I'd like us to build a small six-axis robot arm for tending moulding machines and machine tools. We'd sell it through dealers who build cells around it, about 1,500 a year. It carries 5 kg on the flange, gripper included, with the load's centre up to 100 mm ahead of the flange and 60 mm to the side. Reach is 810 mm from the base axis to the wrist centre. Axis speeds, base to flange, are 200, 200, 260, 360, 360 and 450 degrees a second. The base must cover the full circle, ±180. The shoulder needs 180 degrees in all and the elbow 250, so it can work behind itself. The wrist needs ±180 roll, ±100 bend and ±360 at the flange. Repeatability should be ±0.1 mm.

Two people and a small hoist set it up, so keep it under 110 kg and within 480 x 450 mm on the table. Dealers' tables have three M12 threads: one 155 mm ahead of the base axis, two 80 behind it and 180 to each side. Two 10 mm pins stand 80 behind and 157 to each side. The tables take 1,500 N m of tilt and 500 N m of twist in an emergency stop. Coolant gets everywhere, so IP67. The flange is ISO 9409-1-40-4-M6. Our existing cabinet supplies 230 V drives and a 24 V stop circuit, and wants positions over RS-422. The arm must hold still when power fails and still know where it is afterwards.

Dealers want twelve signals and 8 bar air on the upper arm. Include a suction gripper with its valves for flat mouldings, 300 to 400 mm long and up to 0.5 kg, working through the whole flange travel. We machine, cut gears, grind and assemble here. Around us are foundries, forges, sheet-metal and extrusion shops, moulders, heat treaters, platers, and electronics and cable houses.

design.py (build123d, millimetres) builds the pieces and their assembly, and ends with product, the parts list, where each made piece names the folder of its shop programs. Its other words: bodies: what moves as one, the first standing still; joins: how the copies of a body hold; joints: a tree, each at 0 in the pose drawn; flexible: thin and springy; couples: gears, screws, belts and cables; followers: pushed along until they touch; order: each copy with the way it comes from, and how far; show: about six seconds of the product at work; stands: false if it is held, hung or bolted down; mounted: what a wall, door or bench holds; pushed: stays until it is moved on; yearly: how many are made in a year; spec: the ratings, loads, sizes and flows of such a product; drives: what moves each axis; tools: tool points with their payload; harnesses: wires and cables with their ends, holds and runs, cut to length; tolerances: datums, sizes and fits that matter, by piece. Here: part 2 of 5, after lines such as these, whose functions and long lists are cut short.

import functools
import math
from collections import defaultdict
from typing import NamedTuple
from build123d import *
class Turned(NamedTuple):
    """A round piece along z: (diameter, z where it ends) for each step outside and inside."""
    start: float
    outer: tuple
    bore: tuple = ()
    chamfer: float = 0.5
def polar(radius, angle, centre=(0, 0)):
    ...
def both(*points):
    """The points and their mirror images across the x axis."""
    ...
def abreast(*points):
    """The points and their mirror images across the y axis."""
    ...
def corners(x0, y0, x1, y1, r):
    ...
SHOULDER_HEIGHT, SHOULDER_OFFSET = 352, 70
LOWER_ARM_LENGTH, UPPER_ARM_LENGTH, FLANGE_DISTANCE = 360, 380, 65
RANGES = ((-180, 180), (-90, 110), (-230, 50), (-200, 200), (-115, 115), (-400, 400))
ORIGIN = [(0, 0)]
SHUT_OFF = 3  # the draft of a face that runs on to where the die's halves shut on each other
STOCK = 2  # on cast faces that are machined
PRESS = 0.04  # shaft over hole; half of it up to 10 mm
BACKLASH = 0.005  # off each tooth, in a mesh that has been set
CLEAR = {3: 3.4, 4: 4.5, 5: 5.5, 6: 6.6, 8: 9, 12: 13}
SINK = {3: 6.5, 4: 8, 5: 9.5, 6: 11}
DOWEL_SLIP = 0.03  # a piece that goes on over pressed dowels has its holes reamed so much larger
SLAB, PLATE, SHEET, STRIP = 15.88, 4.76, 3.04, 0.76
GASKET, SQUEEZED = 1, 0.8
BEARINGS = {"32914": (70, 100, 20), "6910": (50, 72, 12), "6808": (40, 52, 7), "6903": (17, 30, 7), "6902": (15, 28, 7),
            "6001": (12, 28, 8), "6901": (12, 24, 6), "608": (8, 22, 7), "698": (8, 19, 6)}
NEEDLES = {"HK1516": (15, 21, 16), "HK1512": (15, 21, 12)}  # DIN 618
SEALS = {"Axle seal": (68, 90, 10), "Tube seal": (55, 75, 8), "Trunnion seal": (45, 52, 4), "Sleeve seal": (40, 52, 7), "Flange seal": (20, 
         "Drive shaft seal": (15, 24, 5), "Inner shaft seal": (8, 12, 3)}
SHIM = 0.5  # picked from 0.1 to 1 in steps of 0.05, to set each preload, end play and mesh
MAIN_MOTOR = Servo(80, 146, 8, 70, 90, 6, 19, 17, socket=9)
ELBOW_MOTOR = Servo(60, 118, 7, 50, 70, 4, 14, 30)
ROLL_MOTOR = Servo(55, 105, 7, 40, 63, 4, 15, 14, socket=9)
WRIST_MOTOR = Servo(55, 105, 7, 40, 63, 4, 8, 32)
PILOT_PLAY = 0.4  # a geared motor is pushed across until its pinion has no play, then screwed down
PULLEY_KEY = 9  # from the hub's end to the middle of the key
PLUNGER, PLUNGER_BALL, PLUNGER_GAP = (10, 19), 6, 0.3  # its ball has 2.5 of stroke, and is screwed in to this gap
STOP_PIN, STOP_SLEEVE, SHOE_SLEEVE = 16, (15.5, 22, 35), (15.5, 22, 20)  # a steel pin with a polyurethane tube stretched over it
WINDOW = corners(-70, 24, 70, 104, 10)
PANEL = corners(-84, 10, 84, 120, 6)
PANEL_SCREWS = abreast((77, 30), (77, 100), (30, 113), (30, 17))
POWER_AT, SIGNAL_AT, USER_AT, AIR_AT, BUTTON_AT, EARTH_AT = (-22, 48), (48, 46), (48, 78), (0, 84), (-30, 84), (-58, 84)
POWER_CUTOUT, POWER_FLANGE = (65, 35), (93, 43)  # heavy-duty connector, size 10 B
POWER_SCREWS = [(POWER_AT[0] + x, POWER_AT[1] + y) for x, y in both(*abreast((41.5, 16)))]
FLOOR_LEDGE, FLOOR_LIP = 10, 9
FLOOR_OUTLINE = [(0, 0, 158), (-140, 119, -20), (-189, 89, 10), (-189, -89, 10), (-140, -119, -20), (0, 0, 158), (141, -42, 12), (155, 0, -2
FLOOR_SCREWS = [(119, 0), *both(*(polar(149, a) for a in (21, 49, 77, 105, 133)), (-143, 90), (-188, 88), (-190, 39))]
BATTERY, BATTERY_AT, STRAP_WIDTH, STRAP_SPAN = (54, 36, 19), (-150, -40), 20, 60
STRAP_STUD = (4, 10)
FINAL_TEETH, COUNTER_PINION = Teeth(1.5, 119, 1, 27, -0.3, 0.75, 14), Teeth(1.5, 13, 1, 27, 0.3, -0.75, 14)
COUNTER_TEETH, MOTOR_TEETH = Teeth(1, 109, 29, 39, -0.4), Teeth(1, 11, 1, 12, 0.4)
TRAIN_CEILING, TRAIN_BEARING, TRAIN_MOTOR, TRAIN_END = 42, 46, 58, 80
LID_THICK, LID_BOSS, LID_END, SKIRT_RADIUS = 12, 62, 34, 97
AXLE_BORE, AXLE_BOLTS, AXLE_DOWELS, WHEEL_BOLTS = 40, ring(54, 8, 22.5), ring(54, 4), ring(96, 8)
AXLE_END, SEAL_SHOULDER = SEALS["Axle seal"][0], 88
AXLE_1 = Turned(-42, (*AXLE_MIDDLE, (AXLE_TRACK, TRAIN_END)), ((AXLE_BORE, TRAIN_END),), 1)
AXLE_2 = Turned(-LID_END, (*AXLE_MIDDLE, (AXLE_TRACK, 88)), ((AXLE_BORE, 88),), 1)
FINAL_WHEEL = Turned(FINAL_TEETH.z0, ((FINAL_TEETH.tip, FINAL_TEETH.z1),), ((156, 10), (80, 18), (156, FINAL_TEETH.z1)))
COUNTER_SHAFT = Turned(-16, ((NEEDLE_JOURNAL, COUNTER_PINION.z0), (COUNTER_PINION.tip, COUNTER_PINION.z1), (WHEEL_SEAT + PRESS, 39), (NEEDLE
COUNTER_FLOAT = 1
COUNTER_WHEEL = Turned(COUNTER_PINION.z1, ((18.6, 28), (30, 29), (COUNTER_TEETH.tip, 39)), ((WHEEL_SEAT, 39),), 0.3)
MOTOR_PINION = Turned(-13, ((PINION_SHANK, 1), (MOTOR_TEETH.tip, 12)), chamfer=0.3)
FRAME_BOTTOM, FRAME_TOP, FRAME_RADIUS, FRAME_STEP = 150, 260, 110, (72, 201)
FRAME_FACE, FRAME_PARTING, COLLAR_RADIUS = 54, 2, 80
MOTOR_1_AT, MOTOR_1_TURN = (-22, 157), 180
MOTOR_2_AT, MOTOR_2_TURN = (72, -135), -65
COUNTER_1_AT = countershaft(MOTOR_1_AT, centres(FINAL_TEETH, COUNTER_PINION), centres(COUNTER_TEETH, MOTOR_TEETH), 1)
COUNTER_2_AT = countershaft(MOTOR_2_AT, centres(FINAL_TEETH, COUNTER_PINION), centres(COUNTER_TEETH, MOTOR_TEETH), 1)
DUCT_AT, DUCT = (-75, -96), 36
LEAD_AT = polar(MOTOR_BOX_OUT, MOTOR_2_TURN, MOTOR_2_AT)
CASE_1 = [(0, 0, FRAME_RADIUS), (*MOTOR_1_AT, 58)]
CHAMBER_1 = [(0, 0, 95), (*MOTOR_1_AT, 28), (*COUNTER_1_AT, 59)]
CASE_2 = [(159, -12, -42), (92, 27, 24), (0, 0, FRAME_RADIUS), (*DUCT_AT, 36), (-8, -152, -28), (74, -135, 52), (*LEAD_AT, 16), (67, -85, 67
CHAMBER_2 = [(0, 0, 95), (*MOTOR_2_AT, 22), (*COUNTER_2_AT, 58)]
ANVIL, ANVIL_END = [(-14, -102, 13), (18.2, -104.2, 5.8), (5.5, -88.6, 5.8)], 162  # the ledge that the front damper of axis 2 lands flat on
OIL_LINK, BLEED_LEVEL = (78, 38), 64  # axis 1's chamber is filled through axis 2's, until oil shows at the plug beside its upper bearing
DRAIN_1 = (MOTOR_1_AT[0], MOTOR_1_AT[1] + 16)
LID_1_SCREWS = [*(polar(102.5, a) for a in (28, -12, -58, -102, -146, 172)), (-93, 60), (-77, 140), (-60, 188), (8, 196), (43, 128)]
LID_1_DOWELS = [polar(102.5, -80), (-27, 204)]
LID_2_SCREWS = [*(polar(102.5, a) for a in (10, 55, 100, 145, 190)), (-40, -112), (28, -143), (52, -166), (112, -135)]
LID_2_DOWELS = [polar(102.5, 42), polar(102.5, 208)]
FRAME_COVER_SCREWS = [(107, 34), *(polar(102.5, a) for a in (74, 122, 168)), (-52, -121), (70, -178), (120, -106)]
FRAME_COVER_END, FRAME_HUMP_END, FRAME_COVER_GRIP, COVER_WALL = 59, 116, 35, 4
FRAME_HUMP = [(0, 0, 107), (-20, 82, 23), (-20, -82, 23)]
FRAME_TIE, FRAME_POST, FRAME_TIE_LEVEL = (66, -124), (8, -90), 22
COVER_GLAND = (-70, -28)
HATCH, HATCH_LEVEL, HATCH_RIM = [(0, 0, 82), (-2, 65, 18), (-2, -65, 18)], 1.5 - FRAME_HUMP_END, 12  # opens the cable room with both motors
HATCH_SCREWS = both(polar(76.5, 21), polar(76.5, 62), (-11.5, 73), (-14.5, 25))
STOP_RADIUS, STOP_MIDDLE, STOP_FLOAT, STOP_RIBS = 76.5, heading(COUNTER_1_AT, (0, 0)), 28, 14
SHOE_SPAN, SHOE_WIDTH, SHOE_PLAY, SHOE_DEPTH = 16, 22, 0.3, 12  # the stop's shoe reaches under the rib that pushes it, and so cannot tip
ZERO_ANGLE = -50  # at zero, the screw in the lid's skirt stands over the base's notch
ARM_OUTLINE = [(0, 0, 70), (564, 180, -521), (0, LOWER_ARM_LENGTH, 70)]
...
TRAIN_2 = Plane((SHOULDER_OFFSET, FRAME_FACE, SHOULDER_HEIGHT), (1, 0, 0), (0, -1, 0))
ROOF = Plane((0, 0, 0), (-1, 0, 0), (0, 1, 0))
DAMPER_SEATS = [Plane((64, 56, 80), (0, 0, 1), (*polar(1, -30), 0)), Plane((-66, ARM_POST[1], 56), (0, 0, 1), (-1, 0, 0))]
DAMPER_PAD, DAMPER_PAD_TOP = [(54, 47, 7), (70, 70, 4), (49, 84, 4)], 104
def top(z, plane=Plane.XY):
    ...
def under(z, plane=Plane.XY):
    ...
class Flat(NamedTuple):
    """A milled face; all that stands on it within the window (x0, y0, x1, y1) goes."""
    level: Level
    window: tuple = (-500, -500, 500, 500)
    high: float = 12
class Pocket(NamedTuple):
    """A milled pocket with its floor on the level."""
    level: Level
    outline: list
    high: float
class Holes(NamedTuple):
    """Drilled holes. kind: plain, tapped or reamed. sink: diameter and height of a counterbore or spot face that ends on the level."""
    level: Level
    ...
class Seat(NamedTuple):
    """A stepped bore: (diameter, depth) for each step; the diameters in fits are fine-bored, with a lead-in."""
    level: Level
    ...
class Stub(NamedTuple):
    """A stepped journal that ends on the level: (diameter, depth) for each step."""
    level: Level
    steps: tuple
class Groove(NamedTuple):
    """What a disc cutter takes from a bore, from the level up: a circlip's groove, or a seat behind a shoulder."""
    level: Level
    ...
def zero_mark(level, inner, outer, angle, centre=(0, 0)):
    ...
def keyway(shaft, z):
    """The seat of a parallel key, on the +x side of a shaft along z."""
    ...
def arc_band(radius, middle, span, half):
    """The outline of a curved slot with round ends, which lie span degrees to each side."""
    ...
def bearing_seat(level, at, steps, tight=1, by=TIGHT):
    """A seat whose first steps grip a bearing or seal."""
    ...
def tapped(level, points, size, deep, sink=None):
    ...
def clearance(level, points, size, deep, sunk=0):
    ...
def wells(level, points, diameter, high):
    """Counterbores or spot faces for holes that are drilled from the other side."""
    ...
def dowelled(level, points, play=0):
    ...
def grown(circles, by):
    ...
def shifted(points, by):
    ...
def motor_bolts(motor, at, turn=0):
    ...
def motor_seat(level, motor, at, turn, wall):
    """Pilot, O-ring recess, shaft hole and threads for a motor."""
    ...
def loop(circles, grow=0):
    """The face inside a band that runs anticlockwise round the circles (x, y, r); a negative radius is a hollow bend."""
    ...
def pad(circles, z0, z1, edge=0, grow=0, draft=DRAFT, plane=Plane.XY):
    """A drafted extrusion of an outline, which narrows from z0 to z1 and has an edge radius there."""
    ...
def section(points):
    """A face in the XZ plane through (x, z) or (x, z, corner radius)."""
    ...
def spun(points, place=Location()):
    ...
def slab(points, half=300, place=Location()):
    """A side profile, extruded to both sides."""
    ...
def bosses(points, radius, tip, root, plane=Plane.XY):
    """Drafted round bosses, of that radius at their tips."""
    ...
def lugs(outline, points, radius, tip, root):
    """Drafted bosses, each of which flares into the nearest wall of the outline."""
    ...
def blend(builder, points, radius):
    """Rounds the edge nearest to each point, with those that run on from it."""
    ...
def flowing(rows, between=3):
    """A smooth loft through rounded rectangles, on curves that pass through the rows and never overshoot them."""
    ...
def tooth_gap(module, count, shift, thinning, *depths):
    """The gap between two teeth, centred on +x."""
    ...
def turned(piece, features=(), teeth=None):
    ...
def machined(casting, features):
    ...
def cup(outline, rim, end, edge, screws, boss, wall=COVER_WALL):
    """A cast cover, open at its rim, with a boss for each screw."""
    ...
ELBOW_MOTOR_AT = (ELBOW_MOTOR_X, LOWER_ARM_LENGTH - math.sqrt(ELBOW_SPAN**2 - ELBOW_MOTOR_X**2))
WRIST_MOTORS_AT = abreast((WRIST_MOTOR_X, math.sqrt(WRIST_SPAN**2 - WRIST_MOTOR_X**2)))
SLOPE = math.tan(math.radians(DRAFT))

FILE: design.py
def train_seats(plane, counter, screws, dowels, open_end):
    """Bores for one gear train, and the fastening of its lid. Where the far end is open, the seal goes in from there."""
    outer, width = BEARINGS["32914"][1:]
    seal, depth, through = SEALS["Axle seal"][1], TRAIN_BEARING - TRAIN_CEILING + width, TRAIN_END - TRAIN_CEILING
    if open_end:
        bores = [bearing_seat(under(TRAIN_CEILING, plane), (0, 0), ((outer, depth), (SEAL_SHOULDER, depth + 3)), 1, PRESS), bearing_seat(top(TRAIN_END, plane), (0, 0), ((seal, 12),), 1, PRESS)]
    else:
        bores = [bearing_seat(under(TRAIN_CEILING, plane), (0, 0), ((outer, depth), (seal, through - 2), (74, through + 3)), 2, PRESS)]
    return [*bores, bearing_seat(under(TRAIN_CEILING, plane), counter, ((NEEDLES["HK1512"][1], COUNTER_SHAFT.outer[-1][1] + COUNTER_FLOAT - TRAIN_CEILING),), 1, PRESS / 2),
            tapped(under(0, plane), screws, 6, 14), dowelled(under(0, plane), dowels)]


def plug_hole(level, point, wall):
    return tapped(level, [point], 10, wall, sink=(16, 6))


def square(half, corner, turn, at):
    return [(*polar((half - corner) * math.sqrt(2), turn + 45 + 90 * k, at), corner) for k in range(4)]


FILLER_1 = top(FRAME_RADIUS - 2, Plane((0, 0, FRAME_BOTTOM + BLEED_LEVEL), (0, 0, 1), (-1, 0, 0)))
FILLER_2 = top(67, Plane(TRAIN_2.from_local_coords((*COUNTER_2_AT, 20)), (0, 0, 1), (1, 0, 0)))
DRAIN_2 = top(47, Plane(TRAIN_2.from_local_coords((MOTOR_2_AT[0], MOTOR_2_AT[1] - 16, 32)), (0, 0, 1), (1, 0, 0)))
DECK = FRAME_BOTTOM + TRAIN_MOTOR
GEAR_HOUSING_CUTS = [
    Flat(under(0, TRAIN_1)),
    *train_seats(TRAIN_1, COUNTER_1_AT, LID_1_SCREWS, LID_1_DOWELS, False),
    Holes(under(TRAIN_CEILING - 1, TRAIN_1), [OIL_LINK], 10, 46),
    Flat(top(TRAIN_MOTOR, TRAIN_1), (-500, FRAME_FACE + STOCK + 1, 500, 500), 8),
    *motor_seat(top(TRAIN_MOTOR, TRAIN_1), MAIN_MOTOR, MOTOR_1_AT, MOTOR_1_TURN, TRAIN_MOTOR - TRAIN_CEILING),
    Flat(under(0, TRAIN_2), (-500, DECK - SHOULDER_HEIGHT, 500, 500), 4),
    Flat(under(0, TRAIN_2), (18, -500, 500, 500), 17),
    *train_seats(TRAIN_2, COUNTER_2_AT, LID_2_SCREWS, LID_2_DOWELS, True),
    Flat(top(TRAIN_END, TRAIN_2), (-500, -COLLAR_RADIUS - 2, 500, 500), 3),
    zero_mark(top(TRAIN_END, TRAIN_2), 64, COLLAR_RADIUS + 2, 0),
    Pocket(top(TRAIN_MOTOR, TRAIN_2), square(MAIN_MOTOR.square / 2 + 1.5, 10, MOTOR_2_TURN, MOTOR_2_AT), 3),
    *motor_seat(top(TRAIN_MOTOR, TRAIN_2), MAIN_MOTOR, MOTOR_2_AT, MOTOR_2_TURN, TRAIN_MOTOR - TRAIN_CEILING),
    Holes(top(TRAIN_MOTOR - 2, TRAIN_2), [LEAD_AT], 14.5, TRAIN_MOTOR, sink=(26, 5)),
    tapped(top(TRAIN_MOTOR - 2, TRAIN_2), [LEAD_AT], 16, 12),
    plug_hole(FILLER_1, (0, 0), 10), Holes(FILLER_1, ORIGIN, 8, FILLER_1.z - 44), plug_hole(FILLER_2, (0, 0), 15),
    tapped(DRAIN_2, ORIGIN, 10, 12, sink=(16, 12)), Holes(DRAIN_2, ORIGIN, 7, 38),
]


@functools.cache
def gear_housing_body():
    r, lobe = FRAME_RADIUS, MOTOR_1_AT[1] + CASE_1[1][2]
    parting, wall = FRAME_FACE - FRAME_PARTING, TRAIN_MOTOR + STOCK
    low, across = FRAME_BOTTOM - 1 - lobe * SLOPE, Rot(0, 0, 90)
    with BuildPart() as body:
        revolve(section([(0, low), (r, low), (r, FRAME_TOP - 6, 22), (0, FRAME_TOP + 4)]), Axis.Z)
        extrude(loop(CASE_1).moved(Pos(0, 0, low)), amount=DECK + 6 - low, dir=(0, 0, 1))
        add(slab([(-300, low + 302 * SLOPE), (FRAME_PARTING, low), (300, low + 298 * SLOPE), (300, 0), (-300, 0)], place=across), mode=Mode.SUBTRACT)
        deck = [(FRAME_FACE + STOCK, DECK + 1 + (lobe - FRAME_FACE) * SLOPE), (lobe + 2, DECK + 1), (lobe + 2, 300), (FRAME_FACE + STOCK, 300)]
        add(slab(deck, place=across), mode=Mode.SUBTRACT)
        x, z = FRAME_STEP[0] - SHOULDER_OFFSET, FRAME_STEP[1] - SHOULDER_HEIGHT
        add(pad(corners(x - 2, z - 2, 200, 0, 24), wall + 110, wall - 1, plane=TRAIN_2), mode=Mode.SUBTRACT)  # scoop round the axis 2 motor
        add(pad(square(MAIN_MOTOR.square / 2 + 5, 10, MOTOR_2_TURN, MOTOR_2_AT), wall + 60, wall - 1, plane=TRAIN_2), mode=Mode.SUBTRACT)
        add(pad(CASE_2, parting, -STOCK, grow=1, plane=TRAIN_2))
        add(pad(CASE_2, parting, wall, 7, grow=1, plane=TRAIN_2))
        add(spun([(0, wall - 1), (COLLAR_RADIUS + 9, wall - 1), (COLLAR_RADIUS + 1, wall + 4, 6), (COLLAR_RADIUS, TRAIN_END + STOCK, 4), (0, TRAIN_END + STOCK)], Location(TRAIN_2)))
        blend(body, [(20, FRAME_FACE - wall, FRAME_TOP), (SHOULDER_OFFSET - r, FRAME_FACE / 2, FRAME_TOP)], 5)
        add(pad(ANVIL, wall - 2, ANVIL_END, 4, plane=TRAIN_2))
    return body.part


@functools.cache
def gear_housing_cores(prints=25):
    """The axis 1 chamber with the cable room and duct, and the axis 2 chamber."""
    tower = [(0, 0), (47, 0), (46.5, 63), (42, 63), (41.5, 72), (34, 72)]
    with BuildPart() as lower:
        revolve(section([(0, FRAME_STEP[1]), (FRAME_RADIUS - 9, FRAME_STEP[1], 5), (FRAME_RADIUS - 9, FRAME_TOP - 14, 14), (0, FRAME_TOP - 7)]), Axis.Z)
        add(pad(corners(-200, -200, FRAME_STEP[0] - 10, FRAME_FACE - 10, 10), FRAME_BOTTOM, 300, draft=0), mode=Mode.INTERSECT)
        add(pad(corners(0, 5, 108, FRAME_FACE - 10, 8), FRAME_STEP[1], FRAME_TOP - 14))
        add(bosses(ORIGIN, 59, TRAIN_END, TRAIN_CEILING, TRAIN_1), mode=Mode.SUBTRACT)
        add(bosses(LID_2_SCREWS, 8, 24, 0, TRAIN_2), mode=Mode.SUBTRACT)
        add(bosses([OIL_LINK], 11, FRAME_TOP, FRAME_BOTTOM), mode=Mode.SUBTRACT)
        add(pad([(-FRAME_RADIUS, 0, 10), (-50, 0, 10)], TRAIN_CEILING, BLEED_LEVEL + 10, 6, plane=TRAIN_1), mode=Mode.SUBTRACT)  # rib round the bleed hole
        add(pad(CHAMBER_2, 0, TRAIN_MOTOR, 8, grow=9, plane=TRAIN_2), mode=Mode.SUBTRACT)
        add(pad(CHAMBER_1, -prints, TRAIN_CEILING, 2.5, grow=1, plane=TRAIN_1))
        add(spun([*tower, (33.5, TRAIN_END + 5), (0, TRAIN_END + 5)], Location(TRAIN_1)))
        add(spun([(0, -prints), (DUCT / 2 - 0.6, -prints), (DUCT / 2, 0), (DUCT / 2, 52, 10), (0, 52)], Location(TRAIN_2) * Pos(*DUCT_AT)))
    with BuildPart() as upper:
        add(pad(CHAMBER_2, -STOCK, TRAIN_CEILING, 2.5, grow=0.5, plane=TRAIN_2))
        add(pad(CHAMBER_2, -STOCK, -prints, grow=0.5, plane=TRAIN_2))
        add(spun([*tower, (33, TRAIN_END + prints), (0, TRAIN_END + prints)], Location(TRAIN_2)))
    return lower.part, upper.part


def gear_housing_casting():
    with BuildPart() as housing:
        add(gear_housing_body())
        add(gear_housing_cores(), mode=Mode.SUBTRACT)
    return housing.part


def make_gear_housing():
    return machined(gear_housing_casting(), GEAR_HOUSING_CUTS)


def lid_cuts(counter, screws, dowels):
    """The seal goes in from outside. Warmed to 100 degrees, the lid lets go of its bearing cup, and the shim can be changed."""
    outer, width = BEARINGS["32914"][1:]
    needles, long = NEEDLES["HK1516"][1:]
    return [Flat(top(0)), bearing_seat(top(0), (0, 0), ((outer, width + SHIM), (SEAL_SHOULDER, width + 3)), 1, PRESS),
            bearing_seat(under(-LID_END - 1), (0, 0), ((SEALS["Axle seal"][1], 12),), 1, PRESS),
            bearing_seat(top(0), counter, ((needles, long + 1),), 1, PRESS), tapped(under(-LID_END - 1), [counter], PLUNGER[0], PLUNGER[1] + 2),
            dowelled(top(0), dowels[:1]), dowelled(top(0), dowels[1:], DOWEL_SLIP), clearance(under(-5.5), screws, 6, 7, sunk=9)]


def lid_casting(outline, counter, skirt=False):
    back = -LID_THICK - (0 if skirt else STOCK)
    with BuildPart() as lid:
        add(pad(outline, STOCK, back, 3 if skirt else 0))
        revolve(section([(0, 0), (LID_BOSS + 6, 0), (LID_BOSS + 6, back), (LID_BOSS + 0.7, back, 4), (LID_BOSS, -LID_END - 1, 6), (0, -LID_END - 1)]), Axis.Z)
        if skirt:
            revolve(section([(SKIRT_RADIUS + r, *more) for r, *more in ((-11, 0), (4, 0), (4, back), (-0.3, back, 3), (-1, -LID_END - 1), (-6, -LID_END - 1), (-6.7, back, 3), (-11, back))]), Axis.Z)
            for side in (1, -1):
                add(pad([(*polar(-r, STOP_MIDDLE + side * STOP_RIBS), 5.3) for r in (LID_BOSS - 3, SKIRT_RADIUS - 8)], 1 - LID_THICK, 1 - LID_END, 1))
        else:
            add(bosses([FRAME_TIE, FRAME_POST], 12, -FRAME_TIE_LEVEL - STOCK, 0))
        add(spun([(0, 0), (17, 0), (16.5, -22, 3), (10.3, -22, 2), (10, -LID_END - 1), (0, -LID_END - 1)], Pos(*counter)))
        revolve(section([(0, STOCK), (47.5, STOCK), (47, -17, 2), (42.3, -17), (41.8, -LID_END - 1), (0, -LID_END - 1)]), Axis.Z, mode=Mode.SUBTRACT)
    return lid.part


ZERO_SEAT = top(SKIRT_RADIUS - 1.5, Plane((0, 0, -24), (0, 0, 1), (*polar(1, ZERO_ANGLE), 0)))
DRAIN_SEAT = under(STOCK - LID_THICK)
AXIS_1_LID_CUTS = [*lid_cuts(COUNTER_1_AT, LID_1_SCREWS, LID_1_DOWELS), tapped(ZERO_SEAT, ORIGIN, 6, 9, sink=(11, 3)), plug_hole(DRAIN_SEAT, DRAIN_1, LID_THICK)]
AXIS_2_LID_CUTS = [*lid_cuts(COUNTER_2_AT, LID_2_SCREWS, LID_2_DOWELS), Seat(top(0), DUCT_AT, ((DUCT, LID_THICK + 3),)), Holes(top(0), [LEAD_AT], 14.5, LID_THICK + 3),
                   tapped(top(0), FRAME_COVER_SCREWS, 5, LID_THICK + 4), tapped(under(-FRAME_TIE_LEVEL), [FRAME_TIE, FRAME_POST], 4, 9, sink=(26, 3))]
FRAME_COVER_RIM = -LID_THICK - STOCK


def axis_1_lid_casting():
    return lid_casting(CASE_1, COUNTER_1_AT, skirt=True)


def axis_2_lid_casting():
    return lid_casting(CASE_2, COUNTER_2_AT)


def make_axis_1_lid():
    return machined(axis_1_lid_casting(), AXIS_1_LID_CUTS)


def make_axis_2_lid():
    return machined(axis_2_lid_casting(), AXIS_2_LID_CUTS)


GLAND_SEAT = under(-109, Plane.YZ)
FRAME_COVER_CUTS = [Flat(top(FRAME_COVER_RIM)), wells(under(FRAME_COVER_RIM - FRAME_COVER_GRIP), FRAME_COVER_SCREWS, SINK[5], 68),
                    clearance(top(FRAME_COVER_RIM), FRAME_COVER_SCREWS, 5, FRAME_COVER_GRIP + 1), tapped(GLAND_SEAT, [COVER_GLAND], 16, 12, sink=(23, 3)),
                    Flat(under(HATCH_LEVEL)), Pocket(under(HATCH_LEVEL + 5), grown(HATCH, -HATCH_RIM), 5), tapped(under(HATCH_LEVEL), HATCH_SCREWS, 4, 7.5)]


def frame_cover_casting():
    rim, wall = FRAME_COVER_RIM + STOCK, COVER_WALL
    with BuildPart() as room:
        add(pad(CASE_2, rim, wall - FRAME_COVER_END, 5, -wall))
        add(pad(FRAME_HUMP, rim - 20, wall + HATCH_LEVEL, 16, -wall))
        add(bosses(HATCH_SCREWS, 5, HATCH_LEVEL + 11.5, HATCH_LEVEL), mode=Mode.SUBTRACT)
        add(lugs(CASE_2, FRAME_COVER_SCREWS, 7.5, rim, -FRAME_HUMP_END), mode=Mode.SUBTRACT)
        add(pad(centred((18, 30), (GLAND_SEAT.z, COVER_GLAND[0]), 5), -FRAME_COVER_END, rim), mode=Mode.SUBTRACT)
    with BuildPart() as cover:
        add(pad(CASE_2, rim, -FRAME_COVER_END, 9))
        add(pad(FRAME_HUMP, rim - 20, -FRAME_HUMP_END, 22))
        add(room.part, mode=Mode.SUBTRACT)
    return cover.part


def make_frame_cover():
    return machined(frame_cover_casting(), FRAME_COVER_CUTS)


ROLLER_TOP = ROLLER_LEVEL + ROLLER_BEARING[2]
SPLINE_THREADS = [tapped(top(SPLINE_LEVEL), shifted(SPLINE_BOLTS, ELBOW), 5, 11)]
LOWER_ARM_CUTS = [
    Flat(top(ARM_RIM)),
    tapped(top(ARM_RIM), ARM_COVER_SCREWS, 4, 11),
    Seat(top(SPLINE_LEVEL + SPLINE_SEAT), ELBOW, ((SPLINE + 1, 1), (SPLINE - 0.6, SPLINE_SEAT - 0.2)), high=1),
    tapped(top(ELBOW_MOTOR_LEVEL), ELBOW_PLATE_SCREWS, 5, 13, sink=(20, 3)),
    wells(top(ARM_FLOOR + 2), AXLE_BOLTS, 14, 4), wells(top(ARM_FLOOR - 2), [BRIDGE_BOLT], SINK[6], 12),
    tapped(top(ARM_POST_LEVEL), [ARM_POST], 4, 9, sink=(10, 3)),
    Flat(under(ARM_HUB)),
    Seat(under(ARM_HUB), (0, 0), ((AXLE_END, 4), (AXLE_BORE - 2, 20)), (AXLE_END,)), zero_mark(under(ARM_HUB), 58, 70, 0),
    clearance(under(ARM_HUB + 4), AXLE_BOLTS, 8, 13), dowelled(under(ARM_HUB + 4), AXLE_DOWELS, DOWEL_SLIP),
    Holes(under(ARM_BEAM), [ELBOW_STOP], STOP_PIN - 0.03, ELBOW_STOP_DEPTH, "reamed"),
    Holes(under(ARM_HUB), [BRIDGE_AT], BRIDGE_HOLE, 16),
    tapped(under(ARM_HUB), BRIDGE_SCREWS, 4, 10), clearance(under(ARM_HUB), [BRIDGE_BOLT], 6, 13), dowelled(under(ARM_HUB), BRIDGE_DOWELS, DOWEL_SLIP),
    Seat(under(ARM_BEAM), ELBOW, ((ROLLER_BEARING[1] + 1, ROLLER_LEVEL - ARM_BEAM), (ROLLER_BEARING[1] + ELBOW_PLAY, ROLLER_TOP - ARM_BEAM), (86, SPLINE_LEVEL - ARM_BEAM + 1)), high=1),
    Groove(under(SPLINE_LEVEL + SPLINE_SEAT), ELBOW, SPLINE + ELBOW_PLAY, SPLINE_SEAT, 63),
    tapped(under(ROLLER_TOP), shifted(ROLLER_OUTER_BOLTS, ELBOW), 5, 12), zero_mark(under(ARM_BEAM), 59, 68, 0, ELBOW),
    *(cut for seat in DAMPER_SEATS for cut in (Pocket(top(0, seat), corners(-DAMPER[0] / 2 - 1, -DAMPER[1] / 2 - 1, DAMPER[0] / 2 + 1, DAMPER[1] / 2 + 1, 5), 6),
                                               tapped(top(0, seat), DAMPER_SCREWS, 4, 8.5))),
]


def arm_body(inset, hub, beam, edge):
    """The lower arm's outline, deep at the shoulder and shallow beside the upper arm."""
    step, rim = ARM_BLOCK - inset, ARM_RIM + STOCK
    with BuildPart() as body:
        add(pad(ARM_OUTLINE, rim, 0, grow=-inset))
        add(slab([(-200, hub), (step - 1, hub, edge + 3), (step + 1, beam, 10 + inset), (600, beam), (600, -10), (-200, -10)], place=Rot(0, 0, 90)), mode=Mode.SUBTRACT)
        back = [f for f in body.faces() if abs(f.normal_at().X) < 1e-6 and f.bounding_box().max.Z < beam + 1]
        fillet([e for f in back for e in f.edges() if sum(e in g.edges() for g in back) == 1], edge)
    return body.part


def lower_arm_casting():
    rim = ARM_RIM + STOCK
    with BuildPart() as room:
        add(arm_body(ARM_WALL, ARM_FLOOR, ARM_BEAM + ARM_WALL, 3))
        add(pad([(*ELBOW, 66), (70, 322, 5), (0, 400, 85), (-80, 322, 5)], ARM_BEAM, SPLINE_LEVEL + SPLINE_SEAT), mode=Mode.SUBTRACT)
        add(bosses(ORIGIN, 42, ARM_FLOOR + 4, ARM_HUB), mode=Mode.SUBTRACT)
        add(lugs(ARM_OUTLINE, ARM_COVER_SCREWS[:-3], 5, rim, ARM_HUB) + lugs(ARM_OUTLINE, ARM_COVER_SCREWS[-3:], 3.5, rim, SPLINE_LEVEL), mode=Mode.SUBTRACT)
        add(lugs(ARM_OUTLINE, ELBOW_PLATE_SCREWS, 5.5, ELBOW_MOTOR_LEVEL + STOCK, ARM_HUB), mode=Mode.SUBTRACT)
        add(lugs(ARM_OUTLINE, [ARM_POST], 5.5, ARM_POST_LEVEL + STOCK, ARM_HUB), mode=Mode.SUBTRACT)
        add(bosses([ELBOW_STOP], 15, ARM_BEAM + ELBOW_STOP_DEPTH + 9, ARM_BEAM), mode=Mode.SUBTRACT)
    with BuildPart() as arm:
        add(arm_body(0, ARM_HUB - STOCK, ARM_BEAM, 7))
        add(pad(DAMPER_PAD, DAMPER_PAD_TOP, DAMPER_PAD_TOP - DAMPER[0] - 5, 2))
        add(room.part, mode=Mode.SUBTRACT)
        add(spun([(0, ARM_BEAM - 1), (58, ARM_BEAM - 1), (57, ROLLER_TOP - STOCK, 3), (41, ROLLER_TOP - STOCK), (40, SPLINE_LEVEL + SPLINE_SEAT + 1), (0, SPLINE_LEVEL + SPLINE_SEAT + 1)], Pos(*ELBOW)), mode=Mode.SUBTRACT)
    return arm.part


def make_lower_arm():
    return machined(lower_arm_casting(), LOWER_ARM_CUTS + SPLINE_THREADS)


ARM_COVER_RIM = ARM_RIM + SQUEEZED
ARM_COVER_CUTS = [Flat(under(ARM_COVER_RIM)), clearance(top(ARM_COVER_RIM + 20), ARM_COVER_SCREWS, 4, 21, sunk=15)]


def arm_cover_casting():
    return cup(ARM_OUTLINE, ARM_COVER_RIM, ARM_COVER_END, 28, ARM_COVER_SCREWS, 7)


def make_lower_arm_cover():
    return machined(arm_cover_casting(), ARM_COVER_CUTS)


CONSOLE_CUTS = [
    Flat(under(CONSOLE_RIM)),
    tapped(under(CONSOLE_RIM), CONSOLE_SCREWS, 4, 11),
    Holes(under(ARM_HUB - 8), [BRIDGE_AT], BRIDGE_HOLE, 11, sink=(42, 4)),
    tapped(under(CONSOLE_TIE_LEVEL), [CONSOLE_TIE], 4, 11, sink=(26, 3)),
    Seat(under(SLEEVE.outer[0][1] - 1), ELBOW, ((54, 1), (40, 8)), (40,), high=2),
    Flat(top(ARM_HUB)),
    clearance(top(ARM_HUB), BRIDGE_SCREWS, 4, 9), tapped(top(ARM_HUB), [BRIDGE_BOLT], 6, 15), dowelled(top(ARM_HUB), BRIDGE_DOWELS),
]


def console_casting():
    rim = CONSOLE_RIM - STOCK
    with BuildPart() as room:
        add(pad(CONSOLE_OUTLINE, rim, CONSOLE_BACK - CONSOLE_WALL - 1, 3, -CONSOLE_WALL))
        add(pad(BRIDGE, rim, ARM_HUB - 8 - STOCK, 2, -CONSOLE_WALL))
        add(lugs(CONSOLE_OUTLINE, CONSOLE_SCREWS[1:], 5.5, rim, CONSOLE_BACK) + bosses([(CONSOLE_SCREWS[0][0] + 14, CONSOLE_SCREWS[0][1])], 20, rim, ARM_HUB), mode=Mode.SUBTRACT)
        add(bosses([CONSOLE_TIE], 12, CONSOLE_TIE_LEVEL - STOCK, CONSOLE_BACK), mode=Mode.SUBTRACT)
    with BuildPart() as console:
        add(pad(CONSOLE_OUTLINE, rim, CONSOLE_BACK, 6))
        add(pad(BRIDGE, rim, ARM_HUB + STOCK, 2))
        add(room.part, mode=Mode.SUBTRACT)
    return console.part


def make_console():
    return machined(console_casting(), CONSOLE_CUTS)


CONSOLE_COVER_CUTS = [Flat(top(CONSOLE_RIM)), clearance(under(CONSOLE_RIM - 7), CONSOLE_SCREWS, 4, 8, sunk=6)]


def console_cover_casting():
    return cup(CONSOLE_OUTLINE, CONSOLE_RIM, CONSOLE_END, 8, CONSOLE_SCREWS, 6.5)


def make_console_cover():
    return machined(console_cover_casting(), CONSOLE_COVER_CUTS)


UPPER_HOUSING_CUTS = [
    Flat(under(HOUSING_BACK)), tapped(under(HOUSING_BACK), HOUSING_SCREWS, 5, 11),
    Flat(top(HOUSING_FRONT)), tapped(top(HOUSING_FRONT), HOUSING_SCREWS, 6, 17), dowelled(top(HOUSING_FRONT), HOUSING_DOWELS, DOWEL_SLIP),
    Flat(under(-ELBOW_PAD, Plane.YZ)), Seat(under(-ELBOW_PAD, Plane.YZ), (0, 0), ((40, 5),), (40,)), tapped(under(-ELBOW_PAD, Plane.YZ), ROLLER_INNER_BOLTS, 5, 17),
    dowelled(under(-ELBOW_PAD, Plane.YZ), [p[::-1] for p in HUB_DOWELS], DOWEL_SLIP), zero_mark(under(-73.5, Plane.YZ), 62, 80, 90),
    Flat(top(ELBOW_PAD - 1, Plane.YZ)), Seat(top(ELBOW_PAD - 1, Plane.YZ), (0, 0), (SEALS["Sleeve seal"][1:], (42, 16)), (SEALS["Sleeve seal"][1],)),
    Flat(top(HOUSING_TOP, ROOF)), tapped(top(HOUSING_TOP, ROOF), VALVE_PLATE_SCREWS + USER_SCREWS, 4, 6.5), Pocket(top(HOUSING_TOP - 10.5, ROOF), USER_WINDOW, 10.5),
]


def upper_housing_body():
    back, front = HOUSING_BACK - STOCK, HOUSING_FRONT + STOCK
    with BuildPart() as cheeks:  # pads for the elbow hub and the console's seal
        with BuildSketch(Plane.YZ):
            Circle(42)
            Polygon((-43.2, back), (43.2, back), polar(42, 1.5), polar(42, 178.5), align=None)
        extrude(amount=100, both=True)
        add(pad(corners(-ELBOW_PAD - 3, -60, ELBOW_PAD + 2, 60, 5), back, front), mode=Mode.INTERSECT)
    with BuildPart() as body:
        add(pad(HOUSING, back, front))
        add(cheeks.part)
        add(pad(corners(-41, 60, 41, HOUSING_TOP + 4.5, 8), back, front))
    return body.part


def upper_housing_core(prints=25):
    back, front = HOUSING_BACK - STOCK, HOUSING_FRONT + STOCK
    with BuildPart() as core:
        add(pad(HOUSING, back, front + prints, grow=-HOUSING_WALL))
        for x, y in HOUSING_SCREWS:  # screw ribs
            side, high = math.copysign(1, x), math.copysign(1, y)
            xs, ys = sorted((side * 59.5, side * 90)), sorted((high * 34, high * 59))
            add(pad(corners(xs[0], ys[0], xs[1], ys[1], 6), back, front, draft=0), mode=Mode.SUBTRACT)
        add(bosses(ORIGIN, 40, -64, -80, Plane.YZ) + bosses(ORIGIN, 32, 65, 80, Plane.YZ), mode=Mode.SUBTRACT)
        add(pad(corners(-38, 88, 38, 110, 3), back, front, draft=0), mode=Mode.SUBTRACT)
        add(pad(HOUSING, back, back - prints, grow=-HOUSING_WALL))
    return core.part


def upper_housing_casting():
    with BuildPart() as housing:
        add(upper_housing_body())
        add(upper_housing_core(), mode=Mode.SUBTRACT)
    return housing.part


def make_upper_arm_housing():
    return machined(upper_housing_casting(), UPPER_HOUSING_CUTS)


REAR_COVER_CUTS = [Flat(top(HOUSING_BACK)), clearance(top(HOUSING_BACK), HOUSING_SCREWS, 5, 13), wells(under(TAIL_SCREW_LEVEL), HOUSING_SCREWS, SINK[5], 2)]


def rear_cover_casting():
    with BuildPart() as room:
        add(flowing(TAIL_ROOM))
        add(lugs(HOUSING, HOUSING_SCREWS, 9, HOUSING_BACK + 4, TAIL_ROWS[-1][0]), mode=Mode.SUBTRACT)
    with BuildPart() as cover:
        add(flowing(TAIL_ROWS))
        add(lugs(HOUSING, HOUSING_SCREWS, 5.5, TAIL_SCREW_LEVEL - 1, TAIL_ROWS[-1][0]), mode=Mode.SUBTRACT)  # niches of the screws
        add(room.part, mode=Mode.SUBTRACT)
    return cover.part


def make_rear_cover():
    return machined(rear_cover_casting(), REAR_COVER_CUTS)


FILLER_4, FILLER_4_AT = under(-70.5, Plane.YZ), (-6, 117)
ROLL_GEARBOX_CUTS = [
    Flat(under(HOUSING_FRONT)),
    bearing_seat(under(ROLL_FLOOR), (0, 0), ((72, TUBE_BEARINGS[0] + 12 - ROLL_FLOOR),)),
    bearing_seat(under(ROLL_FLOOR), ROLL_COUNTER_AT, ((19, 8 + SHIM),), by=0),
    tapped(under(HOUSING_FRONT), ROLL_LID_SCREWS, 4, 10), dowelled(under(HOUSING_FRONT), ROLL_LID_DOWELS + HOUSING_DOWELS),
    Flat(top(NECK_END)), zero_mark(top(NECK_END), 47, 58, 180),
    bearing_seat(top(NECK_END), (0, 0), ((75, 9), (72, NECK_END - TUBE_BEARINGS[1])), 2),
    clearance(under(HOUSING_FRONT), HOUSING_SCREWS, 6, 21), wells(top(NOSE_SCREW_LEVEL), HOUSING_SCREWS, SINK[6], 40),
    plug_hole(FILLER_4, FILLER_4_AT, 24),
]


def roll_gearbox_core(prints=16):
    back = HOUSING_FRONT - STOCK
    with BuildPart() as core:
        add(pad(ROLL_CHAMBER, back, back - prints))
        add(pad(ROLL_CHAMBER, back, ROLL_FLOOR, 2))
        revolve(section([(0, ROLL_FLOOR - 1), (33.5, ROLL_FLOOR - 1), (31.7, NECK_END + STOCK), (30.5, NECK_END + prints), (0, NECK_END + prints)]), Axis.Z)
    return core.part


def roll_gearbox_body():
    with BuildPart() as nose:
        add(flowing(NOSE_ROWS))
        add(lugs(HOUSING, HOUSING_SCREWS, 6, NOSE_SCREW_LEVEL + 1.5, NECK_END), mode=Mode.SUBTRACT)  # niches of the screws
    return nose.part


def roll_gearbox_casting():
    with BuildPart() as nose:
        add(roll_gearbox_body())
        add(roll_gearbox_core(), mode=Mode.SUBTRACT)
    return nose.part


def make_axis_4_gearbox():
    return machined(roll_gearbox_casting(), ROLL_GEARBOX_CUTS)


FILLER_5 = under(2 - EAR_RADIUS, Plane.XZ)
WRIST_HALF_CUTS = [
    Flat(under(0)),
    bearing_seat(under(SLOT_HALF), (0, 0), ((52, 12 + SHIM), (48, 17))),
    bearing_seat(under(BEVEL_ROOM[1]), CROSS_AT, ((24, 18), (21, 22))),
    tapped(under(0), [(x, -y) for x, y in HALF_SCREWS], 4, 12), dowelled(under(0), HALF_DOWELS),
    zero_mark(under(SLOT_HALF), 40, EAR_RADIUS + 1, 0),
    Pocket(under(19), corners(WRIST_BOLT_SEAT, EAR_RADIUS + 0.5, -90, 70, 3.5), 19), Pocket(under(19), corners(WRIST_BOLT_SEAT, -70, -90, -EAR_RADIUS - 0.5, 3.5), 19),
    Flat(top(WRIST_SIDE), (-108, -500, 500, 500), 10),
    Holes(top(WRIST_SIDE - SHIM), [IDLER_AT], 8, 10.5, "reamed", (12, 1)), Holes(top(WRIST_SIDE), OIL_WAYS, 6, WRIST_SIDE - BEVEL_ROOM[1] + 1),
    tapped(top(WRIST_SIDE), WRIST_COVER_SCREWS, 3, 8), wells(top(HALF_GRIP), HALF_SCREWS, SINK[4], 38), clearance(under(0), HALF_SCREWS, 4, HALF_GRIP + 1),
    Flat(under(WRIST_BACK, Plane.YZ)), Seat(under(WRIST_BACK, Plane.YZ), (0, 0), ((40, 44),)), clearance(under(WRIST_BACK, Plane.YZ), WRIST_BOLTS, 5, 19),
    dowelled(under(WRIST_BACK, Plane.YZ), [WRIST_DOWEL]), plug_hole(FILLER_5, WRIST_PLUG_AT, 17),
]

def wrist_slot():
    """The room that the tilt housing swings through."""
    swing, nose = RANGES[4][1], TILT_NOSE + 1.5
    slot = [(-(nose + 25) / math.sin(math.radians(swing)), 0, -25), (*polar(90, -swing), nose), (90, 0, 60), (*polar(90, swing), nose)]
    return pad(slot, -STOCK, SLOT_HALF, 3, grow=0.7, draft=SHUT_OFF)


def wrist_half_casting():
    back, r = WRIST_BACK - STOCK - 1, EAR_RADIUS
    with BuildPart() as half:
        add(spun([(0, back), (WRIST_COLLAR, back), (WRIST_COLLAR, -122, 30), (r - 6, -88), (0, -88)], LENGTHWAYS))
        split(bisect_by=Plane.XY.offset(-STOCK))
        add(pad([(0, 0, r), (-108, r - 20, 20), (-108, 20 - r, 20)], -STOCK, WRIST_SIDE + STOCK, 3))
        split(bisect_by=Plane((back, 0, -STOCK), z_dir=(1, 0, -SLOPE)))
        add(wrist_slot(), mode=Mode.SUBTRACT)
        add(spun([(0, -140), (35.5, -138, 5), (35.5, -104, 5), (0, -98)], LENGTHWAYS), mode=Mode.SUBTRACT)  # oil room
        add(spun([(0, -STOCK), (BEVEL_ROOM[0] + 0.5, -STOCK), (BEVEL_ROOM[0] - 0.5, BEVEL_ROOM[1], 5), (0, BEVEL_ROOM[1])], Pos(*CROSS_AT)), mode=Mode.SUBTRACT)
    return half.part


def make_wrist_half():
    return machined(wrist_half_casting(), WRIST_HALF_CUTS)


WRIST_COVER_CUTS = [Flat(under(WRIST_SIDE)), Flat(top(WRIST_COVER_END)), clearance(top(WRIST_SIDE + 10), WRIST_COVER_SCREWS, 3, 11, sunk=10), tapped(top(WRIST_COVER_END), EJECTOR_SCREWS, 3, 9)]


def wrist_cover_casting():
    return cup(WRIST_COVER, WRIST_SIDE, WRIST_COVER_END + 1, 9, WRIST_COVER_SCREWS + EJECTOR_SCREWS, 4.4, wall=5)


def make_wrist_cover():
    return machined(wrist_cover_casting(), WRIST_COVER_CUTS)


BUTTON_FLOOR = TILT_NOSE + WRIST_DAMPER_PROUD - WRIST_DAMPER[1]
BUTTON_SEATS = (top(BUTTON_FLOOR, Plane.XZ), under(-BUTTON_FLOOR, Plane.XZ))
TILT_HOUSING_CUTS = [
    *(cut for level in (top(TRUNNION[1][1]), under(-TRUNNION[1][1])) for cut in (Flat(level), Stub(level, ((TRUNNION[1][0], TRUNNION[1][1] - TRUNNION[0][1]), (TRUNNION[0][0], 17.5))))),
    Flat(top(TILT_FACE, Plane.YZ)), Seat(top(TILT_FACE, Plane.YZ), (0, 0), ((CARTRIDGE_SEAT, 42),), (CARTRIDGE_SEAT,)), tapped(top(TILT_FACE, Plane.YZ), CARTRIDGE_BOLTS, 3, 8),
    bearing_seat(top(TRUNNION[1][1]), (0, 0), ((24, 22), (21, 27))), Groove(top(CIRCLIP_LEVEL), (0, 0), CIRCLIP[0], CIRCLIP[1] + 0.1, 20),
    Seat(under(-TRUNNION[1][1]), (0, 0), ((16, 4),), (16,)), tapped(under(-TRUNNION[1][1]), TILT_BOLTS, 4, 10),
    Holes(under(4 - TRUNNION[1][1]), ORIGIN, 8, 22),  # oil way to the mitre gears
    *(wells(seat, [(WRIST_DAMPER_AT, 0)], WRIST_DAMPER[0], WRIST_DAMPER[1]) for seat in BUTTON_SEATS), zero_mark(top(TILT_NOSE), 42, TILT_FACE + 2, 0),
]


def tilt_housing_casting():
    r, stub, end = TILT_RADIUS, TRUNNION[0][0] / 2 + STOCK, TRUNNION[1][1] + STOCK
    side = [(r, 30.5, 5), (stub, 31), (stub, end), (0, end + 2)]
    with BuildPart() as housing:
        revolve(section([(p[0], -p[1], *p[2:]) for p in side[::-1]] + side), Axis.Z)
        add(spun([(0, 0), (27, 0), (TILT_NOSE, 36, 40), (TILT_NOSE, TILT_FACE + 5), (0, TILT_FACE + 5)], LENGTHWAYS))
        for draft in (SLOPE, -SLOPE):
            split(bisect_by=Plane((TILT_FACE + STOCK + 0.7, 0, 0), z_dir=(-1, draft, 0)))
        add(tilt_housing_core(), mode=Mode.SUBTRACT)
    return housing.part


def tilt_housing_core(prints=30):
    with BuildPart() as core:
        revolve(section([(0, -24), (23.5, -24, 8), (23.5, 24, 3), (0, 24)]), Axis.Z)
        add(spun([(0, 0), (18.5, 0), (18.5, TILT_FACE + prints), (0, TILT_FACE + prints + 1)], LENGTHWAYS))
    return core.part


def make_tilt_housing():
    return machined(tilt_housing_casting(), TILT_HOUSING_CUTS)


# ======== Turned pieces and gears

AXLE_1_CUTS = [tapped(under(2), WHEEL_BOLTS, 8, 11), tapped(under(AXLE_1.start), AXLE_BOLTS, 8, 17), dowelled(under(AXLE_1.start), AXLE_DOWELS)]
AXLE_2_CUTS = [tapped(under(2), WHEEL_BOLTS, 8, 11), tapped(top(AXLE_2.outer[-1][1]), AXLE_BOLTS, 8, 17), dowelled(top(AXLE_2.outer[-1][1]), AXLE_DOWELS)]
FINAL_WHEEL_CUTS = [clearance(top(18), WHEEL_BOLTS, 8, 9)]
ELBOW_HUB_CUTS = [clearance(under(ELBOW_PAD), ROLLER_INNER_BOLTS, 5, 16), dowelled(under(ELBOW_PAD), HUB_DOWELS), tapped(top(110), CUP_BOLTS, 8, 15.5)]
INPUT_SHAFT_CUTS = [keyway(14, KEY_LEVEL), keyway(12, ELBOW_PULLEY_LEVEL + PULLEY_KEY)]
MOTOR_KEYWAY = keyway(ELBOW_MOTOR.shaft, ELBOW_PULLEY_LEVEL + PULLEY_KEY - ELBOW_MOTOR_LEVEL)
INPUT_CAP_CUTS = [clearance(top(155), SPLINE_BOLTS, 5, 8)]
TUBE_CUTS = [tapped(top(232), both(*WRIST_BOLTS), 5, 12), dowelled(top(232), both(WRIST_DOWEL)), tapped(under(TUBE.start), TUBE_BOLTS, 4, 10), zero_mark(top(232), 59, 67, 270)]
ROLL_WHEEL_CUTS = [clearance(under(124), TUBE_BOLTS, 4, 5, sunk=4)]
IDLER_PIN_CUTS = [tapped(top(IDLER_PIN.outer[-1][1]), ORIGIN, IDLER_SCREW[0], 7)]
TILT_WHEEL_CUTS = [clearance(top(54), TILT_BOLTS, 4, 6, sunk=3)]
CARTRIDGE_CUTS = [clearance(top(54), CARTRIDGE_BOLTS, 3, 5), zero_mark(top(54), 24, 34, 0)]
TOOL_FLANGE_CUTS = [tapped(top(FLANGE_DISTANCE), FLANGE_BOLTS, 6, 11), Holes(top(FLANGE_DISTANCE), FLANGE_DOWEL, 6, 10, "reamed"),
                    zero_mark(top(FLANGE_DISTANCE), 22, 27, 90), tapped(under(TOOL_FLANGE.start), ORIGIN, 5, 11)]
SEAL_BORE = Holes(under(OUTER_SHAFT[2]), ORIGIN, BUSHES["Rear bush"][1], BUSH_LENGTH + SEALS["Inner shaft seal"][2] + 1, "reamed")


def make_axis_1_axle():
    return turned(AXLE_1, AXLE_1_CUTS)


def make_axis_2_axle():
    return turned(AXLE_2, AXLE_2_CUTS)


def make_final_wheel():
    return turned(FINAL_WHEEL, FINAL_WHEEL_CUTS, FINAL_TEETH)


def make_intermediate_shaft():
    return turned(COUNTER_SHAFT, teeth=COUNTER_PINION)


def make_intermediate_wheel():
    return turned(COUNTER_WHEEL, teeth=COUNTER_TEETH)


def make_motor_pinion():
    return turned(MOTOR_PINION, teeth=MOTOR_TEETH)


def make_elbow_hub():
    return turned(ELBOW_HUB, ELBOW_HUB_CUTS)


def make_elbow_input_shaft():
    return turned(INPUT_SHAFT, INPUT_SHAFT_CUTS)


def make_elbow_input_cap():
    return turned(INPUT_CAP, INPUT_CAP_CUTS)


def make_cable_sleeve():
    return turned(SLEEVE)


def make_tubular_shaft():
    return turned(TUBE, TUBE_CUTS)


def make_axis_4_wheel():
    return turned(ROLL_WHEEL, ROLL_WHEEL_CUTS, ROLL_TEETH)


def make_axis_4_intermediate_shaft():
    return turned(ROLL_SHAFT, teeth=ROLL_PINION)


def make_axis_4_intermediate_wheel():
    return turned(ROLL_COUNTER_WHEEL, teeth=ROLL_COUNTER)


def make_cross_shaft():
    return turned(CROSS_SHAFT, teeth=CROSS_TEETH)


def make_cross_shaft_spacer():
    return turned(CROSS_SPACER)


def make_mitre_shaft_spacer():
    return turned(MITRE_SPACER)


def make_idler_gear():
    return turned(IDLER, teeth=IDLER_TEETH)


def make_idler_pin():
    return turned(IDLER_PIN, IDLER_PIN_CUTS)


def make_axis_5_wheel():
    return turned(TILT_WHEEL, TILT_WHEEL_CUTS, TILT_TEETH)


def make_axis_6_wheel():
    return turned(SPIN_WHEEL, teeth=TILT_TEETH)


def make_mitre_shaft():
    return turned(MITRE_SHAFT)


def make_bearing_cartridge():
    return turned(CARTRIDGE, CARTRIDGE_CUTS)


def make_tool_flange():
    return turned(TOOL_FLANGE, TOOL_FLANGE_CUTS)


def make_axis_5_drive_shaft():
    outer, bore, start, end = OUTER_SHAFT
    return turned(Turned(start, ((OUTER_TAIL, TUBE.bore[0][1]), (outer, end)), ((bore, end - BUSH_LENGTH - 1), (BUSHES["Front bush"][1], end)), 0.3), [SEAL_BORE])


def make_axis_6_drive_shaft():
    outer, start, end = INNER_SHAFT
    return turned(Turned(start, ((outer, end),), chamfer=0.3))


def bevel_cones(gear):
    """The pitch cone's angle, the heel's tip and root as (radius, z), and the toe's share of their distance from the apex."""
    cone, pitch = math.atan2(gear.count, gear.mate), gear.module * gear.count / 2
    tip, root = ((pitch + h * gear.module * math.cos(cone), h * gear.module * math.sin(cone) - pitch / math.tan(cone)) for h in (BEVEL_TIP, -BEVEL_ROOT - 0.1))
    return cone, tip, root, 1 - gear.face * math.sin(cone) / pitch


def bevel_blank(gear):
    """(radius, z) round the blank, from the bore at the toe to the bore at the back."""
    _, tip, root, toe = bevel_cones(gear)
    hub = [(gear.hub / 2, -gear.back), (gear.hub / 2, -gear.hub_end)] if gear.hub else []
    front = round(toe * root[1], 1)
    return [(gear.bore / 2, front), (toe * root[0], front), (toe * tip[0], toe * tip[1]), tip, (tip[0], -gear.back), *hub, (gear.bore / 2, -max(gear.back, gear.hub_end))]


def bevel_gap(gear):
    """The gap at the heel, centred on +x: that of the spur gear on the back cone."""
    cone, pitch = bevel_cones(gear)[0], gear.module * gear.count / 2
    sin, cos = math.sin(cone), math.cos(cone)
    back_cone = Plane((0, 0, -pitch / (sin * cos)), (cos, 0, sin), (-sin, 0, cos))
    return back_cone * tooth_gap(gear.module, gear.count / cos, 0, 2 * BACKLASH - gear.thick * gear.module, BEVEL_ROOT, BEVEL_TIP + 0.1)


def bevel_gear(gear):
    gap = Solid.make_loft([bevel_gap(gear).scale(f, about=(0, 0, 0)) for f in (bevel_cones(gear)[3] - 0.1, 1.25)], ruled=True)
    with BuildPart() as part:
        revolve(section(bevel_blank(gear)), Axis.Z)
        with PolarLocations(0, gear.count, 180 / gear.count):
            add(gap, mode=Mode.SUBTRACT)
    return part.part


def make_axis_5_bevel_pinion():
    return bevel_gear(BEVELS["pinion 5"])


def make_axis_5_bevel_wheel():
    return bevel_gear(BEVELS["wheel 5"])


def make_axis_6_bevel_pinion():
    return bevel_gear(BEVELS["pinion 6"])


def make_axis_6_bevel_wheel():
    return bevel_gear(BEVELS["wheel 6"])


def make_mitre_gear():
    return bevel_gear(BEVELS["mitre"])


# ======== Plates, gaskets, dampers and board


class Plate(NamedTuple):
    """A flat piece from z = 0 up: cut holes as (points, diameter), cut windows as outlines, what is machined afterwards, and the radius of tabs round the holes."""
    outline: list
    thick: float
    holes: tuple = ()
    windows: tuple = ()
    cuts: tuple = ()
    tabs: float = 0


def centred(size, at=(0, 0), r=3):
    return corners(at[0] - size[0] / 2, at[1] - size[1] / 2, at[0] + size[0] / 2, at[1] + size[1] / 2, r)


def slots(points, size, travel=(-1.5, 1.5)):
    return tuple([(x, y + end, CLEAR[size] / 2) for end in travel] for x, y in points)


def gasket(outline, window, screws, size, tabs=0):
    return Plate(grown(outline, -0.3), GASKET, ((screws, CLEAR[size]),), (window,), tabs=tabs)


def openings(piece):
    """The faces of a plate's windows, less its tabs."""
    tabs = [Face(Wire.make_circle(piece.tabs)).moved(Pos(*p)) for points, _ in piece.holes for p in points if piece.tabs]
    return [loop(window).cut(*tabs).face() if tabs else loop(window) for window in piece.windows]


STRAP_STUDS = shifted(both((0, STRAP_SPAN / 2)), BATTERY_AT)
CONNECTOR_PLATE = Plate(PANEL, PLATE, ((PANEL_SCREWS, CLEAR[4]),), (centred(POWER_CUTOUT, POWER_AT),),
                        (tapped(top(PLATE), [*POWER_SCREWS, EARTH_AT], 4, 7), tapped(top(PLATE), [SIGNAL_AT, USER_AT, BUTTON_AT], 16, 8), tapped(top(PLATE), [AIR_AT], 10, 7)))
FLOOR_PLATE = Plate(grown(FLOOR_OUTLINE, -0.6), SHEET, ((FLOOR_SCREWS, CLEAR[5]), (STRAP_STUDS, STRAP_STUD[0])))
HATCH_PLATE = Plate(HATCH, SHEET, ((HATCH_SCREWS, CLEAR[4]),))
USER_PLATE = Plate(USER_PANEL, PLATE, ((USER_SCREWS, CLEAR[4]),), cuts=(tapped(top(PLATE), [USER_SOCKET_AT], 16, 8), tapped(top(PLATE), [AIR_OUTLET_AT], 10, 7)))
ELBOW_MOTOR_PLATE = Plate(ELBOW_PLATE, PLATE, (([ELBOW_MOTOR_AT], ELBOW_MOTOR.pilot + PILOT_PLAY),), slots(ELBOW_PLATE_SCREWS, 5), (tapped(top(PLATE), motor_bolts(ELBOW_MOTOR, ELBOW_MOTOR_AT), 4, 7),))
WRIST_MOTOR_PLATE = Plate(MOTOR_PLATE, PLATE, ((WRIST_MOTORS_AT[:1], WRIST_MOTOR.pilot + PILOT_PLAY),), slots(POSTS, 5, BELT_TRAVEL),
                          (tapped(top(PLATE), [*motor_bolts(WRIST_MOTOR, WRIST_MOTORS_AT[0]), (-TIE_POST_AT[0], TIE_POST_AT[1])], 4, 7),))  # turned over for axis 6
STOP_SHOE = Plate(arc_band(STOP_RADIUS, 0, SHOE_SPAN, SHOE_WIDTH / 2), SLAB, cuts=(Holes(top(SLAB), [(STOP_RADIUS, 0)], STOP_PIN - 0.03, SLAB + 1, "reamed"),))
VALVE_BASE = Plate(VALVE_PLATE, PLATE, ((VALVE_PLATE_SCREWS, CLEAR[4]),), cuts=(tapped(top(PLATE), VALVE_BLOCK_SCREWS, 4, 7),))
ARM_COVER_GASKET = gasket(ARM_OUTLINE, grown(ARM_OUTLINE, -12), ARM_COVER_SCREWS, 4)
CONSOLE_GASKET = gasket(CONSOLE_OUTLINE, grown(CONSOLE_OUTLINE, -5), CONSOLE_SCREWS, 4, tabs=6)
REAR_COVER_GASKET = gasket(HOUSING, grown(HOUSING, -5), HOUSING_SCREWS, 5, tabs=7)
FRAME_COVER_GASKET = gasket(CASE_2, grown(CASE_2, -5), FRAME_COVER_SCREWS, 5, tabs=7)
FLOOR_GASKET = gasket(FLOOR_OUTLINE, grown(FLOOR_OUTLINE, 1 - FLOOR_LIP), FLOOR_SCREWS, 5, tabs=6.5)
HATCH_GASKET = gasket(HATCH, grown(HATCH, -HATCH_RIM), HATCH_SCREWS, 4)
CONNECTOR_PLATE_GASKET = gasket(PANEL, WINDOW, PANEL_SCREWS, 4)
USER_PLATE_GASKET = gasket(USER_PANEL, USER_WINDOW, USER_SCREWS, 4)
ROLL_LID_THICK = HOUSING_FRONT - ROLL_LID_BACK
AXIS_4_LID = Plate(ROLL_LID, ROLL_LID_THICK, cuts=(
    bearing_seat(top(ROLL_LID_THICK), (0, 0), ((28, 7), (24, ROLL_LID_THICK + 1)), 2), bearing_seat(top(ROLL_LID_THICK), ROLL_COUNTER_AT, ((19, 6 + SHIM),), by=0),
    dowelled(top(ROLL_LID_THICK), ROLL_LID_DOWELS, DOWEL_SLIP), clearance(under(0), ROLL_LID_SCREWS, 4, ROLL_LID_THICK + 1), tapped(under(0), abreast(*POSTS), 5, 8.5),
    *motor_seat(under(0), ROLL_MOTOR, ROLL_MOTOR_AT, 0, ROLL_LID_THICK + 1)))
CUPS_AT = abreast((CUP_SPAN / 2, 0))
TOOL_PORTS = top(TOOL_BAR[1] / 2, ROOF)
TOOL_ARM = [((TOOL_BAR[0] - TOOL_BAR[1]) / 2, 0, TOOL_BAR[1] / 2), (34, TOOL_BAR[1] / 2 + 10, -10), (0, 0, 28), (-34, TOOL_BAR[1] / 2 + 10, -10)]
